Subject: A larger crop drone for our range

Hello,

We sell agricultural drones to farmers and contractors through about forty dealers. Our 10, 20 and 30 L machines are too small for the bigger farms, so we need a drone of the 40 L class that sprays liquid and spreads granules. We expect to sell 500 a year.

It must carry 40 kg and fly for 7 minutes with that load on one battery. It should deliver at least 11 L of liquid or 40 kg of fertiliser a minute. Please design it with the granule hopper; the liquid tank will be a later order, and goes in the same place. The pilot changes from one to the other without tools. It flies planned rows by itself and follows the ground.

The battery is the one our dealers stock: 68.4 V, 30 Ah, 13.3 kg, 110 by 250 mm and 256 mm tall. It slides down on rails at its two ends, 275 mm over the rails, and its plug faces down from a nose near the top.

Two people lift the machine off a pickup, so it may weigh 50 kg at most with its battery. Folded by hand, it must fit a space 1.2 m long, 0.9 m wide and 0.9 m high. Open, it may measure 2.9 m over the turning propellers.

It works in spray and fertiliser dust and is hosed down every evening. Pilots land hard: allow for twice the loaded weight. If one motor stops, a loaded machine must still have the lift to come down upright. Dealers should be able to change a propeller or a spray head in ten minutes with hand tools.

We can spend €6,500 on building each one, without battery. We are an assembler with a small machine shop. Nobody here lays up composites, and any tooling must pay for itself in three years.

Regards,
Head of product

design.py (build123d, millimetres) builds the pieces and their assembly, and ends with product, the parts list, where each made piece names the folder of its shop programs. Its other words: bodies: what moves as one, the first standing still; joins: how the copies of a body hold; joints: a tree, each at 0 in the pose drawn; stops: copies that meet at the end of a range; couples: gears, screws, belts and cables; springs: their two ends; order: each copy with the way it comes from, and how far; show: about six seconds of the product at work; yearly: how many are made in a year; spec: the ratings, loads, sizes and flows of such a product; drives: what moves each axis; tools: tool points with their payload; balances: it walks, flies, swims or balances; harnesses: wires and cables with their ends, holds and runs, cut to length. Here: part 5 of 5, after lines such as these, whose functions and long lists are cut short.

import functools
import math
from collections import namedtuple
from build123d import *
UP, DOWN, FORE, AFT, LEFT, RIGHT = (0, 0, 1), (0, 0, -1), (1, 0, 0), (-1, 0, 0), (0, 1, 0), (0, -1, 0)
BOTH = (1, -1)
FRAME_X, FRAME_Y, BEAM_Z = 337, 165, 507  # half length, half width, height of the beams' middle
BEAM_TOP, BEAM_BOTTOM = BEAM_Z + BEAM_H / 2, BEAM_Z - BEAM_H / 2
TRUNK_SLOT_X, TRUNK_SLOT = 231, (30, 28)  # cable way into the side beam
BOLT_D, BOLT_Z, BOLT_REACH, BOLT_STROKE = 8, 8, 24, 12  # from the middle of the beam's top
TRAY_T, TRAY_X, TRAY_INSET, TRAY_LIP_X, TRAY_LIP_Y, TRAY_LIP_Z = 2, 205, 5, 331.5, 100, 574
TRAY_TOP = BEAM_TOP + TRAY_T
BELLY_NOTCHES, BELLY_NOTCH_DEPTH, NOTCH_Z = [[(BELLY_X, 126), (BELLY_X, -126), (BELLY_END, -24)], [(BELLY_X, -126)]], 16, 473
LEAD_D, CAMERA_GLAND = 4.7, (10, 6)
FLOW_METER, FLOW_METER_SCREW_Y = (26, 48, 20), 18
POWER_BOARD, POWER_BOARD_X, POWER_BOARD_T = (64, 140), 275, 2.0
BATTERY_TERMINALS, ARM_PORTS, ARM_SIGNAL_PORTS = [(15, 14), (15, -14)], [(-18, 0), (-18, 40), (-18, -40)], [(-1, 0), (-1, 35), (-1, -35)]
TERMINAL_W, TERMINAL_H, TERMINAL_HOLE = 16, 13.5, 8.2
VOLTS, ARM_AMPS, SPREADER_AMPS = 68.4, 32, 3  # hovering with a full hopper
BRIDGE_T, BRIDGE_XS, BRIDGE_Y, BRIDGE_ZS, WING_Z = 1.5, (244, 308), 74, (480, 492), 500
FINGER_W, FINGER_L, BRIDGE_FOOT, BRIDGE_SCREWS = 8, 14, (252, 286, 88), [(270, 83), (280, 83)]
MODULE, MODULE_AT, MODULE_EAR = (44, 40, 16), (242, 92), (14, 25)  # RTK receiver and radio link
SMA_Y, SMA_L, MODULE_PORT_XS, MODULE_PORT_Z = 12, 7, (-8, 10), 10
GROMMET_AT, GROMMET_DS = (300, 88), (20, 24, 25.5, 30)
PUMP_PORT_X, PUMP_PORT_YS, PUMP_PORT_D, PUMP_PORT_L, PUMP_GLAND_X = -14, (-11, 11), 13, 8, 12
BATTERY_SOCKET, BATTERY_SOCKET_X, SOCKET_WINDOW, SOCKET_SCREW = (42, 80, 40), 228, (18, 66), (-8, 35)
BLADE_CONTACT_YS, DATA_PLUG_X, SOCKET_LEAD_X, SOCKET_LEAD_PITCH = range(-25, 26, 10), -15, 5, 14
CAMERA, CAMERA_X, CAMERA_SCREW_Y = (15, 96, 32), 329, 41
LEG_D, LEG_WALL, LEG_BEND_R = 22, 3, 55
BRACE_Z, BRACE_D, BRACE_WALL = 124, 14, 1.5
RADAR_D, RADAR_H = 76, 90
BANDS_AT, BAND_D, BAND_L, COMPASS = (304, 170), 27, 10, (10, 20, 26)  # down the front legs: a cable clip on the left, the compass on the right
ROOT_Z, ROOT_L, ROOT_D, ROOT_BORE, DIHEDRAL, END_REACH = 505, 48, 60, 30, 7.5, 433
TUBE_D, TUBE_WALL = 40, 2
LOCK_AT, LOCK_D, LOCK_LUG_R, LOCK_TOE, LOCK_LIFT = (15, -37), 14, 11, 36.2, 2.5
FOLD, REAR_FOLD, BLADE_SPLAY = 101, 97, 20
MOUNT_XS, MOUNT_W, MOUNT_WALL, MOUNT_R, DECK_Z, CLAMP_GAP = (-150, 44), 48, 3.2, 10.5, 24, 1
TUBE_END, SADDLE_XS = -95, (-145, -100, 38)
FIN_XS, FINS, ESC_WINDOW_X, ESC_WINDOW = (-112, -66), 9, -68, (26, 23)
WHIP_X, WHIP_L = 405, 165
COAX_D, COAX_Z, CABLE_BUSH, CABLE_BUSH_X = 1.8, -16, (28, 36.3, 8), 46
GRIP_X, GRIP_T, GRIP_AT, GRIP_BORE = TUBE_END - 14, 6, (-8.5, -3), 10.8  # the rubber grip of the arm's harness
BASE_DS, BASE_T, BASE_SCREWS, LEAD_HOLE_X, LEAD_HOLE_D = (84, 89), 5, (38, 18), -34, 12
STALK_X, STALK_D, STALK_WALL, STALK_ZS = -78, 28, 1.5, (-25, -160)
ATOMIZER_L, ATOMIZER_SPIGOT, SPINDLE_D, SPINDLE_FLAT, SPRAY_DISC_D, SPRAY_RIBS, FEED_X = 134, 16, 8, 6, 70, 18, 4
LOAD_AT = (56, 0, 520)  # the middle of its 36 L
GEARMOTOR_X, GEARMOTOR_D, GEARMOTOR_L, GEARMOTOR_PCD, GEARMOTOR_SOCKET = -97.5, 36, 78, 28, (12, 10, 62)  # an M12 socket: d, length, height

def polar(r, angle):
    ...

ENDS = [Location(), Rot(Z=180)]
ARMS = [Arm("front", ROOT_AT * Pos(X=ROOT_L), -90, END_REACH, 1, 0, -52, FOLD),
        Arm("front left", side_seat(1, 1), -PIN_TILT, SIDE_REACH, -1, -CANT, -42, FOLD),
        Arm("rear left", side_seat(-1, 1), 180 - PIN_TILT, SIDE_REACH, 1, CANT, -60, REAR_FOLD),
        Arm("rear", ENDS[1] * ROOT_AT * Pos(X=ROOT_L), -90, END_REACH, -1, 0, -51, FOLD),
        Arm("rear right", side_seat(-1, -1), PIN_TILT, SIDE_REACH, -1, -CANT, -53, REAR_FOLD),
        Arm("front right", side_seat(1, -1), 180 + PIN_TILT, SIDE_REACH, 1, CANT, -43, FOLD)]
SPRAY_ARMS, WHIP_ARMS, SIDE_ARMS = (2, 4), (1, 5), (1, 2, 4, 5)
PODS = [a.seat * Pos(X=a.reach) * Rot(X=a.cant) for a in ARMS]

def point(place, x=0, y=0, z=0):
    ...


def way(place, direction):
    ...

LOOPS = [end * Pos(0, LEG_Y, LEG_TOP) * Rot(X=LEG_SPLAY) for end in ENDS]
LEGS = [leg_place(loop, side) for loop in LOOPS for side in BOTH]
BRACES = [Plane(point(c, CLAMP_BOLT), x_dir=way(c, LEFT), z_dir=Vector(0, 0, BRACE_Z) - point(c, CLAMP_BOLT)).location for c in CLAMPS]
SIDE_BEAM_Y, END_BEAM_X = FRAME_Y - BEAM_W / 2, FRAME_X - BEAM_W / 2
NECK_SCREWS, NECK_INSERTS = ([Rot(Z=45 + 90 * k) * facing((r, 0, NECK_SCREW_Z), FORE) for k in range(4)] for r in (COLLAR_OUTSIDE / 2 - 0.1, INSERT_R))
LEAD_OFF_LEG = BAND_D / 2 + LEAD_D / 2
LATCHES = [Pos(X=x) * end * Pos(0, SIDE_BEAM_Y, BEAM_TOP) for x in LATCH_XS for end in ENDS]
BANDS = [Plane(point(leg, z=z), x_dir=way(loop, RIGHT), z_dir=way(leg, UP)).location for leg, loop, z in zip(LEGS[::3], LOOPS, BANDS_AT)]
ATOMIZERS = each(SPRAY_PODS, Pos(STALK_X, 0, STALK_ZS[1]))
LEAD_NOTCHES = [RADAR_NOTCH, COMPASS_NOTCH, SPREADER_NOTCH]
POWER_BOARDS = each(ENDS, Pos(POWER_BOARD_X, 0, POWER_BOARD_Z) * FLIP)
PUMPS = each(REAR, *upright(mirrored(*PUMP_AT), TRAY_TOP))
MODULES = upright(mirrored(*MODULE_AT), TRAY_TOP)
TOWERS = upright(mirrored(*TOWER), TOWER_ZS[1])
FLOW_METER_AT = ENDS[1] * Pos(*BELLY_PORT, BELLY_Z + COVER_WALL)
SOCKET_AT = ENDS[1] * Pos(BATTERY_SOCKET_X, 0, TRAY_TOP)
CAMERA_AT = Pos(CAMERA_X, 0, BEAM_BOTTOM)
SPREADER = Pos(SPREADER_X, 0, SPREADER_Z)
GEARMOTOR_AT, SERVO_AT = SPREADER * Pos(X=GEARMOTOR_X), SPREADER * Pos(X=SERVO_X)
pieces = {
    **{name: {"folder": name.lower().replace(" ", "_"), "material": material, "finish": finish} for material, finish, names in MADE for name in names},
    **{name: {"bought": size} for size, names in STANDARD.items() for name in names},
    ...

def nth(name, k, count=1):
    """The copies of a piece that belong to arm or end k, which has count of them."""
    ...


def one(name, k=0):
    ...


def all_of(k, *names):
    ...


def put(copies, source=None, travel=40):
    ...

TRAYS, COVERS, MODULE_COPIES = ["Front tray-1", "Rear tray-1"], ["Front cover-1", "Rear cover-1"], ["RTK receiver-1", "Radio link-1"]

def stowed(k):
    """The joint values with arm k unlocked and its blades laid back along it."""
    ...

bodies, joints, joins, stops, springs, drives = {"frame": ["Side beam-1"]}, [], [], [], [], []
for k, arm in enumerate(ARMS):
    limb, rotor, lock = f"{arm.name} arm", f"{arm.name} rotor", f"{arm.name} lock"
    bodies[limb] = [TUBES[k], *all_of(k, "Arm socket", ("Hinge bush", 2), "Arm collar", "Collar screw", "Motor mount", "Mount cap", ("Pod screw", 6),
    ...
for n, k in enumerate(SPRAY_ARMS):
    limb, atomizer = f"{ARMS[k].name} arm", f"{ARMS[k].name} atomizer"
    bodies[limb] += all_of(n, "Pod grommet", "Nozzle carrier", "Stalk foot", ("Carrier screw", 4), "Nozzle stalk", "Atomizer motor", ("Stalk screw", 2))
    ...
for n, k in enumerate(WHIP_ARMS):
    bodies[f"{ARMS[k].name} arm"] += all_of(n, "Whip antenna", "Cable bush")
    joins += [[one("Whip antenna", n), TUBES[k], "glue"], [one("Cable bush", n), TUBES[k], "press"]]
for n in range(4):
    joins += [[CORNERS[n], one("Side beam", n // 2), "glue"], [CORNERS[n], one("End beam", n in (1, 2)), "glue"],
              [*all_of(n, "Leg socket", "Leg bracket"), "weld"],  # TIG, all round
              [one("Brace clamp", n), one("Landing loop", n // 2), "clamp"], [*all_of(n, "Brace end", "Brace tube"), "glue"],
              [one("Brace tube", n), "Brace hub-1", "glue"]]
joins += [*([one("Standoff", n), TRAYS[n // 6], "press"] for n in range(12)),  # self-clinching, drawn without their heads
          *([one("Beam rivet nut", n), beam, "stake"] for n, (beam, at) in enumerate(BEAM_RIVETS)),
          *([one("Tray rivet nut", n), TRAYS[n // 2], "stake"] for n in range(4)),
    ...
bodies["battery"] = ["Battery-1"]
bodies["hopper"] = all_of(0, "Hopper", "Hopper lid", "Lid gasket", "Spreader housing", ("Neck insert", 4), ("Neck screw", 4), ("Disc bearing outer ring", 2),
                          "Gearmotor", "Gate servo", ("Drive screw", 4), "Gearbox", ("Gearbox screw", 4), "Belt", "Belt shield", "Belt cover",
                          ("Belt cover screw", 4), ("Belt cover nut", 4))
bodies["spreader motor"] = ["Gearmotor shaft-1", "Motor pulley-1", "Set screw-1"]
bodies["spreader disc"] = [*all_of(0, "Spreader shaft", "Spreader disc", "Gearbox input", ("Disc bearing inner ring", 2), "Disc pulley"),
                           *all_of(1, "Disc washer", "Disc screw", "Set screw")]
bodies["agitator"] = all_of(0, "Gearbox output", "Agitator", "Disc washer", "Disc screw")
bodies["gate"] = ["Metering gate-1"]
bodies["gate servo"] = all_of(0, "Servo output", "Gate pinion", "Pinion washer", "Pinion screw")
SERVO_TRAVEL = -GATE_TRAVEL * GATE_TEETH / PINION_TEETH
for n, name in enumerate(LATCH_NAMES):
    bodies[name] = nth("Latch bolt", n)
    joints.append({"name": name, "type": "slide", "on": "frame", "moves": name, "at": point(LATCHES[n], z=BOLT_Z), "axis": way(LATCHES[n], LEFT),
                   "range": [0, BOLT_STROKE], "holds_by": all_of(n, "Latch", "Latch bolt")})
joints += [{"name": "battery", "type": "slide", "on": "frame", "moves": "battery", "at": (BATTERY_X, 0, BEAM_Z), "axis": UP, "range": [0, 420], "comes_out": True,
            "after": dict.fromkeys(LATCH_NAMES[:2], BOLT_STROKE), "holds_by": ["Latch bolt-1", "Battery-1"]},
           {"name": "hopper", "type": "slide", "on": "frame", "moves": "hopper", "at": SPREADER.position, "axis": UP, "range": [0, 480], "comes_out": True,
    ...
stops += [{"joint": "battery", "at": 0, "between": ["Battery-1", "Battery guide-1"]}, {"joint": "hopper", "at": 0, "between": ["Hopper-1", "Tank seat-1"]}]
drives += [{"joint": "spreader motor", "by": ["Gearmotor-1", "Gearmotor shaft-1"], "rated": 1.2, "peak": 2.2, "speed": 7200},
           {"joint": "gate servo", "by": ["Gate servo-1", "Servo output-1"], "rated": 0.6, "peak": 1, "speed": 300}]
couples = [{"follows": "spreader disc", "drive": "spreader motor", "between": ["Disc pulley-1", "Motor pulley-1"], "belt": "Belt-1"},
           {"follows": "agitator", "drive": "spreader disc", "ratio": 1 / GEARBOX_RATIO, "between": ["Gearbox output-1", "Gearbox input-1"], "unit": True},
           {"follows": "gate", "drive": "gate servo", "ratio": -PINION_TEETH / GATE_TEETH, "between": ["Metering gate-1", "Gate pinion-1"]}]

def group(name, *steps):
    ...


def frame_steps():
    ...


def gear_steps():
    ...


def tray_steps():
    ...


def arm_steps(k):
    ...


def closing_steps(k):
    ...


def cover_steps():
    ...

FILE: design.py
def hopper_steps():
    bearing = lambda n: all_of(n, "Disc bearing outer ring", "Disc bearing inner ring")
    drawn_back = lambda latches: {"aside": {one("Latch bolt", n): way(LATCHES[n], LEFT) * BOLT_STROKE for n in latches}}
    return [group("lid", put("Hopper lid-1"), put("Lid gasket-1", DOWN)),
            group("belt drive", put(["Motor pulley-1", "Disc pulley-1"]), {"put": ["Belt-1"], "in_place": "wound"}),  # endless, laid round both
            group("bin", put("Hopper-1"), *(put(one("Neck insert", n), way(at, DOWN), 15) for n, at in enumerate(NECK_INSERTS))),
            group("hopper", put("Spreader housing-1"), put(bearing(0), DOWN), put(bearing(1), UP), put("Spreader shaft-1", UP, 80),
                  put(all_of(0, "Gearbox", "Gearbox input", "Gearbox output"), UP), put(nth("Gearbox screw", 0, 4), DOWN),
                  *(put(one(piece), UP, 60) for piece in ("Agitator", "Disc washer", "Disc screw")),
                  put(["Gearmotor-1", "Gearmotor shaft-1"], UP), put(["Gate servo-1", "Servo output-1"], UP), put(nth("Drive screw", 0, 4), DOWN),
                  *(put(one(piece), DOWN, 60) for piece in ("Metering gate", "Belt shield", "Gate pinion", "Pinion washer", "Pinion screw")),
                  put("@belt drive", DOWN, 50), put(nth("Set screw", 0, 2), LEFT, 10),
                  put("Belt cover-1", DOWN, 50), put(nth("Belt cover screw", 0, 4), DOWN), put(nth("Belt cover nut", 0, 4), UP),
                  put("Spreader disc-1", DOWN), put("Disc washer-2", DOWN), put("Disc screw-2", DOWN), put("@bin", UP, 100),
                  *(put(one("Neck screw", n), way(at, UP), 20) for n, at in enumerate(NECK_SCREWS)), put("@lid", UP)),
            put("@hopper", UP, 560) | drawn_back(range(4)), put("Battery-1", UP, 420) | drawn_back(range(2))]


order = [*frame_steps(), *gear_steps(), *tray_steps(), *(step for k in range(6) for step in arm_steps(k)),
         *(step for k in range(6) for step in closing_steps(k)), *cover_steps(),
         *(step for k, arm in enumerate(ARMS) for step in (put(f"@{arm.name} propeller", way(PODS[k], UP)), put(nth("Hub screw", k, 4), way(PODS[k], UP)))),
         *hopper_steps()]


# ======== Wiring and hoses
# 68.4 V: battery (switch and protection inside), anti-spark socket of 500 A, then an AWG4 pair to the 250 A terminals of each power board:
#   100 A each when hovering loaded, 240 A for seconds at full thrust.
#   Each board feeds three 120 A speed controllers by XT90 and AWG10 silicone, 32 A each, 80 A for seconds; a controller drives its motor's
#   three phases, sensorless, and gives 12 V, 0.2 A to its lamp.
#   Ports with 4 A fuses, in front: flight board, radar, camera and compass, 0.1 A each; behind: atomizers 2 A, pumps 1 A, spreader 3 A.
#   The spreader's plug is an M12 of 250 V. Its driver gives 12 V, 1 A to the gate servo; each pump's gives 5 V to its channel of the flow meter.
# 5 V, 0.8 A: from the flight board to the RTK receiver, the radio link and its own 3.3 V.
# Each throttle has a PWM wire of its own, to an isolated input. CAN1 backs these up, and brings the state of controllers and battery;
#   the flight board also measures the pack's volts itself. CAN2 serves all that is wet or outside, through a transceiver that bears 80 V.
#   Both run at 250 kbit/s, which allows their stubs of 1 m. Disarming stops the motors; the battery's switch isolates all.

def lead(on, place, at, out, by="lead", **more):
    return {"on": on, "by": by, "at": point(place, *at), "out": way(place, out), **more}


def port(e, number, **more):
    return {"board": one("Power board", e), "ref": f"J{number}", "keyed": "labels on plug and board", **more}


def spot(place, at, along, **more):
    return {"at": point(place, *at), "along": way(place, along), **more}


def led(place, *points, side=1):
    return [point(place, x, side * y, z) for x, y, z in points]


def bus_cable(number, amps):
    """Fused supply and CAN, from the payload port of this number."""
    cores = zip((f"VP{number - 10}", "CAN2H", "GND", "CAN2L"), ("red", "white", "black", "blue"), (amps, 0.05, amps, 0.05))
    return {"kind": "4x0.34 twisted pair cable", "d": LEAD_D, "from": "a", "to": "b",
            "cores": [[net, str(pin), str(pin), colour, a] for pin, (net, colour, a) in enumerate(cores, 1)]}


def plain(kind, d):
    return {"kind": kind, "d": d, "from": "a", "to": "b"}


def straight(size, *cores, start="a", end="b"):
    """Wires from pin to like pin; a core is (net, colour, amps)."""
    return [[net, f"{start}.{pin}", f"{end}.{pin}", f"{size} {colour}", amps] for pin, (net, colour, amps) in enumerate(cores, 1)]


def link(name, after, a, b, via, cover=None, **content):
    run = ["a", *via, "b"]
    return {"name": name, "after": after, "ends": {"a": a, "b": b}, "runs": [{"via": run, "cover": cover} if cover else run], **content}


def aerial_socket(m, side):
    return lead(MODULE_COPIES[m], MODULES[m], (MODULE[0] / 2 + SMA_L, side * SMA_Y, MODULE_PORT_Z), FORE, "SMA")


def data_socket(m, n):
    side = BOTH[m]
    return lead(MODULE_COPIES[m], MODULES[m], (MODULE_PORT_XS[n], -side * MODULE[1] / 2, MODULE_PORT_Z), (0, -side, 0), "JST GH 4", row=FORE, keyed="label")


def pump_port(side, x, y, by):
    n = BOTH.index(side)
    return lead(one("Pump", n), PUMPS[n], (x, side * y, -PUMP_PORT_L), DOWN, by)


def can_cores(bus):
    """No ground core: it would share the motors' return current."""
    return [(f"CAN{bus}H", "white", 0.05), (f"CAN{bus}L", "blue", 0.05)]


ARM_ROOTS = [(0, 0), (0, 1), (1, -1), (1, 0), (1, 1), (0, -1)]  # end of the frame, side of that end


def arm_harness(k):
    """Tied under its plugs and gripped at the pod, it hangs in a loop in the belly, which the fold takes up."""
    (e, s), arm, pod = ARM_ROOTS[k], ARMS[k], PODS[k]
    end, n, controller = ENDS[e], (0, -1, 1).index(s), one("Speed controller", k)
    ends = {"power": port(e, 3 + n), "control": port(e, 6 + n),
            "supply": lead(controller, pod, (ESC_WINDOW_X - 4, -4, DECK_Z), DOWN, "solder", row=way(pod, LEFT), pitch=5.6),
            "signal": lead(controller, pod, (ESC_WINDOW_X - 7, 6.5, DECK_Z), DOWN, "solder", row=way(pod, LEFT), pitch=1.5)}
    holds = {"bridge": spot(end, (BRIDGE_XS[0] + BRIDGE_T + GRIP_BORE / 2 + 0.3, -ARM_PORTS[n][1], BRIDGE_ZS[0] - FINGER_L / 2), DOWN, tie=one("Harness bridge", e)),
             "pod": spot(pod, (GRIP_X, *GRIP_AT), FORE, by=one("Harness grip", k))}
    low = -5 if k in SPRAY_ARMS else 0  # under the hose
    loop = ([(260, 50, 446), (278, 72, 446), (290, 92, 470), (298, 112, 501 + low), (303, 135, BEAM_Z + low)] if s
            else [(274, 0, 446), (294, 0, 466), (299, 0, 494), (322, 0, ROOT_Z)])
    runs = [["power", 22, "bridge"], {"via": ["control", 60 if s else 55, *led(end, (270, 35, 496), side=s), "bridge"], "cover": "twisted"},
            {"via": ["bridge", 825 if s else 545, *led(end, *loop, side=s), *led(arm.seat, (0, 0, low), (90, 0, low)), "pod"], "cover": "braid"},
            ["pod", 52, "supply"], {"via": ["pod", 55, "signal"], "cover": "twisted"}]
    wires = [*straight("AWG10 silicone", ("GND", "black", ARM_AMPS), ("VBAT", "red", ARM_AMPS), start="power", end="supply"),
             *straight("AWG26 PTFE", *can_cores(1), (f"PWM{n + 1}", "yellow", 0.01), ("RETURN", "black", 0.01), start="control", end="signal")]
    return {"name": f"{arm.name} arm", "after": f"@{arm.name} pod", "ends": ends, "holds": holds, "runs": runs, "wires": wires}


def whip_harness(m):
    arm, s = ARMS[WHIP_ARMS[m]], BOTH[m]
    over = [(308, -55, 546), (310, 50, 552), (303, 82, 548)] if s > 0 else [(302, -102, 554), (304, -86, 548)]
    return link(f"{arm.name} whip", one("Cable bush", m), aerial_socket(1, s) | {"fitted_in_place": True, "after": f"@{arm.name} tube"},
                lead(one("Whip antenna", m), arm.seat, (WHIP_X + 2, 0, -TUBE_D / 2), UP),
                [(406, 272)[m], *led(ENDS[0], *over), *led(ENDS[0], (*GROMMET_AT, 520), (306, 84, 480), (308, 108, 478), side=s),
                 *led(arm.seat, (-30, 0, -8), (0, 0, -8)), "bush", 378, *led(arm.seat, (WHIP_X - 30, 0, 2))],
                holds={"bush": spot(arm.seat, (CABLE_BUSH_X, 0, COAX_Z), FORE, by=one("Cable bush", m))}, cables=[plain("coax", COAX_D)])


def nozzle_harnesses(m):
    """Cable and hose part at the atomizer, which two screws free from its stalk."""
    k = SPRAY_ARMS[m]
    (e, s), arm, number = ARM_ROOTS[k], ARMS[k], 11 + m
    tail = lambda x, by: lead(one("Atomizer motor", m), ATOMIZERS[m], (x, 0, ATOMIZER_SPIGOT), UP, by, row=way(PODS[k], FORE))
    out = lambda y, z, x, *bend: [*led(arm.seat, (-30, y, z), (0, y, z), (90, y, z), side=-s), *led(PODS[k], (TUBE_END - 20, y + 3, z), *bend, (STALK_X + x, 0, -45))]
    return [link(f"{arm.name} atomizer", f"@{arm.name} nozzle", port(e, number, fitted_in_place=True), tail(-FEED_X - 2.5, "Micro-Fit 2x2"),
                 [982, *led(ENDS[e], (290, 52, 475), (300, 78, 455), (304, 100, 485), side=s), *out(8, -2, -6, (TUBE_END, 7, -5), (STALK_X - 5, 2, -18))],
                 cables=[bus_cable(number, 2)]),
            link(f"{arm.name} hose", f"@{arm.name} nozzle", pump_port(s, PUMP_PORT_X, PUMP_PORT_YS[1], "fitting"), tail(FEED_X, "fitting"),
                 [1078, *led(ENDS[e], (258, 120, 480), (268, 88, 448), (282, 56, 474), (292, 80, 510), side=s), *out(0, 8, FEED_X)],
                 cables=[plain("PU hose", 8)])]


def pod_harnesses(k):
    name, pod, controller = ARMS[k].name, PODS[k], one("Speed controller", k)
    trefoil = lambda x: {str(n + 1): point(pod * Pos(x, 0, DECK_Z), *polar(3.1, 120 * n)) for n in range(3)}
    x = ESC_WINDOW_X + 6
    return [link(f"{name} phases", controller, lead(controller, pod, (x, 0, DECK_Z), DOWN, "solder", pins=trefoil(x)),
                 lead(one("Motor stator", k), pod, (LEAD_HOLE_X, 0, DECK_Z), DOWN, pins=trefoil(LEAD_HOLE_X)), [58, *led(pod, (-48, 0, 2))],
                 wires=straight("AWG10 silicone", *((phase, "black", 39) for phase in "UVW"))),
            link(f"{name} lamp", one("Arm lamp", k), lead(controller, pod, (x + 2, 8.5, DECK_Z), DOWN, "solder", row=way(pod, FORE), pitch=2),
                 lead(one("Arm lamp", k), pod, (MOUNT_XS[1] - 12, 6, 0), AFT, row=way(pod, UP), pitch=2), [110, *led(pod, (-40, 12, 2))],
                 wires=straight("AWG24", ("+12V", "red", 0.2), ("GND", "black", 0.2)))]


def through_beam(side, rise=0):
    """From the rear bay into a side beam, and out into the front bay."""
    half = [(x, y, BEAM_Z + rise) for x, y in ((TRUNK_SLOT_X + 3, 128), (TRUNK_SLOT_X - 3, 149), (205, SIDE_BEAM_Y), (100, SIDE_BEAM_Y))]
    return [*led(ENDS[1], *half, side=-side), *led(ENDS[0], *half[::-1], side=side)]


def terminal(e, number):
    """A tubular lug 25-8 on top of battery terminal J1 or J2."""
    at = (*BATTERY_TERMINALS[number - 1], POWER_BOARD_T + TERMINAL_H)
    return lead(one("Power board", e), POWER_BOARDS[e], at, AFT, "ring M8", ref=f"J{number}", mm2=25, row=DOWN)


def supply_harnesses():
    front, rear = ENDS
    tail = lambda y, lean=0, **more: lead("Battery socket-1", SOCKET_AT, (SOCKET_LEAD_X, y, -TRAY_T), way(Rot(Y=-lean), DOWN), **more)
    poles, to_beam = [("VBAT", "red", 100), ("GND", "black", 100)], [(262, 56, 499), (241, 66, 501), (236, 95, 505)]
    return [*(link(f"rear supply {pole[1]}", "Battery socket-1", tail(-1.5 * s * SOCKET_LEAD_PITCH, 20), terminal(1, number), [59],
                   wires=straight("AWG4 silicone", pole))
              for number, (pole, s) in enumerate(zip(poles, BOTH), 1)),
            {"name": "front supply", "after": "@rear tray",
             "ends": {"socket": tail(0, row=way(rear, LEFT), pitch=SOCKET_LEAD_PITCH), "VBAT": terminal(0, 1), "GND": terminal(0, 2)},
             "holds": {"fork": spot(front, (233, 70, BEAM_Z), RIGHT)},
             "runs": [["socket", 730, *led(rear, (233, -10, 500), (233, -45, 490), (233, -90, 500)), *through_beam(1), "fork"],
                      ["fork", 125, *led(front, (233, 12, 508), (256, -15, 508)), "VBAT"], ["fork", 92, *led(front, (241, 24, 508)), "GND"]],
             "wires": [[net, f"socket.{pin}", f"{net}.1", f"AWG4 silicone {colour}", amps] for pin, (net, colour, amps) in enumerate(poles, 1)]},
            link("CAN trunk", "@rear tray", port(1, 10), port(0, 9),
                 [755, *led(rear, *to_beam), *through_beam(-1), *led(front, *to_beam[::-1], side=-1)], "twisted", wires=straight("AWG26 PTFE", *can_cores(2))),
            link("battery data", "Battery socket-1", tail(3 - SOCKET_WINDOW[1] / 2, row=FORE, pitch=1.5), port(1, 17),
                 [95, *led(rear, (236, -48, 516), (243, -65, 507), (262, -64, 502))], "twisted", wires=straight("AWG26 PTFE", *can_cores(1)))]


def avionics_harnesses():
    front, flight = ENDS[0], lambda number: port(0, number, board="Flight board-1")
    serial = lambda name, amps: straight("AWG26 PTFE", ("+5V", "red", amps), (f"{name}_TX", "yellow", 0.01), (f"{name}_RX", "green", 0.01), ("GND", "black", amps))
    camera = lambda dy: lead("Camera-1", CAMERA_AT, (-CAMERA[0] / 2 - CAMERA_GLAND[1], BELLY_NOTCHES[0][2][1] + dy, NOTCH_Z - BEAM_BOTTOM), AFT)
    antenna = lambda n: lead(one("GNSS antenna", n), TOWERS[n], (0, 0, 0), DOWN)
    throttles = lambda e: straight("AWG26 PTFE", *can_cores(1), *((f"M{3 * e + n}>PWM{n}", colour, 0.01) for n, colour in enumerate(("yellow", "green", "grey"), 1)),
                                   ("GND>RETURN", "black", 0.03))
    taped = lambda x, y, d: {"tray": spot(front, (x, y, TRAY_TOP + d / 2), (0, math.copysign(1, y), 0), by="tape", on=TRAYS[0])}
    return [link("flight board feed", "Flight board-1", port(0, 12), flight(1),
                 [120, *led(front, (297, 72, 490), (297, 86, 520), (297, 78, 544)), "tray", 110, *led(front, (297, 25, 556), (286, 13, 592))],
                 "twisted", holds=taped(297, 54, 4),
                 wires=straight("AWG22", ("VP2>VBAT", "red", 0.1), can_cores(2)[0], ("GND", "black", 0.1), can_cores(2)[1])),
            link("front throttles", "Flight board-1", flight(4), port(0, 17),
                 [105, *led(front, (280, -28, 580), (301, -32, 552)), "tray", 125, *led(front, (301, -77, 543), (301, -84, 520), (288, -74, 492))], "twisted",
                 holds=taped(301, -56, 3), wires=throttles(0)),
            link("rear throttles", "@rear tray", flight(5), port(1, 18),
                 [115, *led(front, (268, -38, 584), (293, -36, 554)), "tray", 760, *led(front, (294, -80, 544), (295, -92, 526), (262, -100, 512)),
                  *through_beam(-1, 6)[::-1], *led(ENDS[1], (236, 95, 511), (242, 68, 507), (262, 64, 502))], "twisted", holds=taped(293, -58, 3), wires=throttles(1)),
            link("RTK data", "Flight board-1", flight(2), data_socket(0, 0), [110, *led(front, (260, 16, 578), (238, 50, 562))], wires=serial("RTK", 0.2)),
            link("radio data", "Flight board-1", flight(3), data_socket(1, 0), [100, *led(front, (254, -20, 578), (232, -50, 562))], wires=serial("RADIO", 0.5)),
            link("left GNSS", "@front tray", aerial_socket(0, 1), antenna(0), [185, *led(front, (314, 112, 546), (306, 142, 555), (286, 128, 575), (307, 131, 605))],
                 cables=[plain("coax", COAX_D)]),
            link("right GNSS", "@front tray", aerial_socket(0, -1), antenna(1),
                 [320, *led(front, (314, 58, 560), (314, -70, 568), (308, -124, 582))], cables=[plain("coax", COAX_D)]),
            link("camera feed", "Camera-1", port(0, 11), camera(1.8), [67, *led(front, (298, -42, 476))], cables=[bus_cable(11, 0.1)]),
            link("camera video", "Camera-1", camera(-2.8), data_socket(1, 1),
                 [210, *led(front, (303, -48, 470), (302, -84, 494), (295, -84, 535), (284, -66, 560), (260, -52, 552))], "twisted",
                 wires=straight("AWG28 PTFE", *((net, colour, 0.02) for net, colour in (("TX+", "orange"), ("TX-", "white"), ("RX+", "green"), ("RX-", "grey")))))]

def down_the_leg(n, *distances):
    """The way out of a belly by lead grommet n, and the holds there and on the inner side of the nearest leg."""
    e, s, k = ((0, 1, 0), (0, -1, 3), (1, -1, 1))[n]
    inward = way(LOOPS[k // 2], RIGHT) * (LEG_D + LEAD_D + 0.4) / 2
    holds = {f"leg {m}": {"tie": one("Landing loop", k // 2), "at": point(LEGS[k], z=d) + inward, "along": way(LEGS[k], UP)} for m, d in enumerate(distances, 1)}
    holds["notch"] = spot(LEAD_NOTCHES[n], (0, 0, -2), UP, by=one("Lead grommet", n), after=("@front belly", "@rear belly")[e])
    return [155, *led(ENDS[e], (290, 42, 484), (268, 80, 476), (246, 122, NOTCH_Z), side=s), "notch", 110, *led(ENDS[e], (198, 130, 452), side=s)], holds


def payload_harnesses():
    rear, brace = ENDS[1], BRACES[0]
    (to_radar, radar_ties), (to_compass, compass_ties), (to_spreader, spreader_ties) = down_the_leg(0, 90, 190), down_the_leg(1, 90), down_the_leg(2, 90, 150)
    radar_ties["clip"] = spot(BANDS[0], (LEAD_OFF_LEG, 0, 0), UP, by="Leg clip-1")
    radar_ties |= {f"brace {n}": {"tie": "Brace tube-1", "at": point(brace, z=d) - Vector(0, 0, (BRACE_D + LEAD_D + 0.4) / 2), "along": way(brace, UP)}
                   for n, d in ((1, 80), (2, 220))}
    radar = {"on": "Radar-1", "by": "lead", "at": Vector(0, 0, BRACE_Z - 20) + way(brace, DOWN) * (RADAR_D / 2), "out": way(brace, DOWN)}
    listed = [link("radar", "Camera-1", port(0, 16), radar,
                   [*to_radar, "leg 1", 101, "leg 2", 120, "clip", 130, point(brace, z=22) + Vector(8, -14, 4), "brace 1", 141, "brace 2", 78],
                   holds=radar_ties, cables=[bus_cable(16, 0.1)]),
              link("compass", "Camera-1", port(0, 15), lead("Compass-1", BANDS[1], (LEAD_OFF_LEG, 0, -COMPASS[2] / 2), DOWN),
                   [*to_compass, "leg 1", 68], holds=compass_ties, cables=[bus_cable(15, 0.1)]),
              link("spreader", "@rear tray", port(1, 15),
                   lead("Gearmotor-1", GEARMOTOR_AT, (0, GEARMOTOR_D / 2 + GEARMOTOR_SOCKET[1], GEARMOTOR_SOCKET[2]), LEFT, "M12 4", after="Battery-1"),
                   [*to_spreader, "leg 1", 61, "leg 2", 470, (-205, 155, 275), (-120, 110, 262)], holds=spreader_ties, cables=[bus_cable(15, SPREADER_AMPS)]),
              link("gate servo", "Gate servo-1", lead("Gearmotor-1", GEARMOTOR_AT, (0, GEARMOTOR_D / 2, 14), LEFT),
                   lead("Gate servo-1", SERVO_AT, (0, 28, 14), LEFT), [145, *led(SPREADER, (-70, 70, 6)), "deck", 135, *led(SPREADER, (70, 70, 6))],
                   holds={"deck": spot(SPREADER, (0, 98, 2.4), FORE, by="tape", on="Spreader housing-1")}, cables=[{**plain("4x0.25 cable", 4.4), "amps": 1}])]
    for n, s in enumerate(BOTH):
        name, number = ("right", "left")[n], 13 + (s > 0)
        meter = lambda at, out, by: lead("Flow meter-1", FLOW_METER_AT, at, out, by)
        listed += [link(f"{name} pump", "Pump-1", port(1, number), pump_port(s, PUMP_GLAND_X + 2, -1, "lead"), [110, *led(rear, (288, 74, 486), side=s)],
                        cables=[bus_cable(number, 1)]),
                   link(f"{name} suction hose", "@rear tray", pump_port(s, PUMP_PORT_X, PUMP_PORT_YS[0], "fitting"),
                        meter((0, s * (FLOW_METER[1] / 2 + PUMP_PORT_L), FLOW_METER[2] / 2 + 3), (0, s, 0), "fitting"),
                        [146], cables=[plain("PU hose", 12)]),
                   link(f"{name} flow signal", "@rear tray", pump_port(s, PUMP_GLAND_X - 3, 2, "lead"), meter((0, s * 12, FLOW_METER[2]), UP, "JST GH 3") | {"row": LEFT},
                        [225, *led(rear, (268, 128, 480), (236, 120, 460), (229, 45, 474), side=s)],
                        wires=straight("AWG26 PTFE", ("+5V", "red", 0.02), ("FLOW", "yellow", 0.01), ("GND", "black", 0.02)))]
    return listed


harnesses = [*supply_harnesses(), *(h for k in range(6) for h in (arm_harness(k), *pod_harnesses(k))),
             *(h for m in range(2) for h in (whip_harness(m), *nozzle_harnesses(m))), *avionics_harnesses(), *payload_harnesses()]



def running(turns):
    return {**{f"{arm.name} rotor": arm.hand * 360 * turns for arm in ARMS}, **{f"{ARMS[k].name} atomizer": -720 * turns for k in SPRAY_ARMS},
            "spreader motor": 360 * turns}


STOWED = {joint: value + running(4).get(joint, 0) for k in range(6) for joint, value in stowed(k).items()}
show = [{"move": {**running(2), "gate servo": SERVO_TRAVEL}, "seconds": 1.5, "steady": True},
        {"move": {**running(4), "gate servo": 0}, "seconds": 1.5, "steady": True},
        {"move": {f"{arm.name} lock.slide": LOCK_LIFT for arm in ARMS}, "seconds": 0.2},
        {"move": STOWED, "seconds": 1},
        {"move": {f"{arm.name} lock.slide": 0 for arm in ARMS}, "seconds": 0.2},
        {"move": {f"{ARMS[k].name} arm fold": FOLD for k in (0, 1, 3, 5)}, "seconds": 1.2},
        {"move": {f"{ARMS[k].name} arm fold": REAR_FOLD for k in SPRAY_ARMS}, "seconds": 1.2}]

product = {
    "name": "Agricultural crop spraying and spreading drone, six rotors, 40 L class",
    "yearly": 500,
    "pieces": pieces, "bodies": bodies, "joins": joins, "joints": joints, "stops": stops, "springs": springs, "couples": couples, "drives": drives,
    "tools": [{"on": "Hopper-1", "at": LOAD_AT, "payload_kg": 40}],
    "balances": True,
    "harnesses": harnesses, "order": order, "show": show,
    "spec": {"grams": 45500, "volts": 68.4, "watts": 13000, "run_hours": 0.12, "rpm": 3100,
             "loads": [*({"on": one("Motor base", k), "newtons": 256, "way": way(PODS[k], UP)} for k in (0, 1)),
                       {"on": "Hopper-1", "newtons": 390, "way": DOWN}]},
}
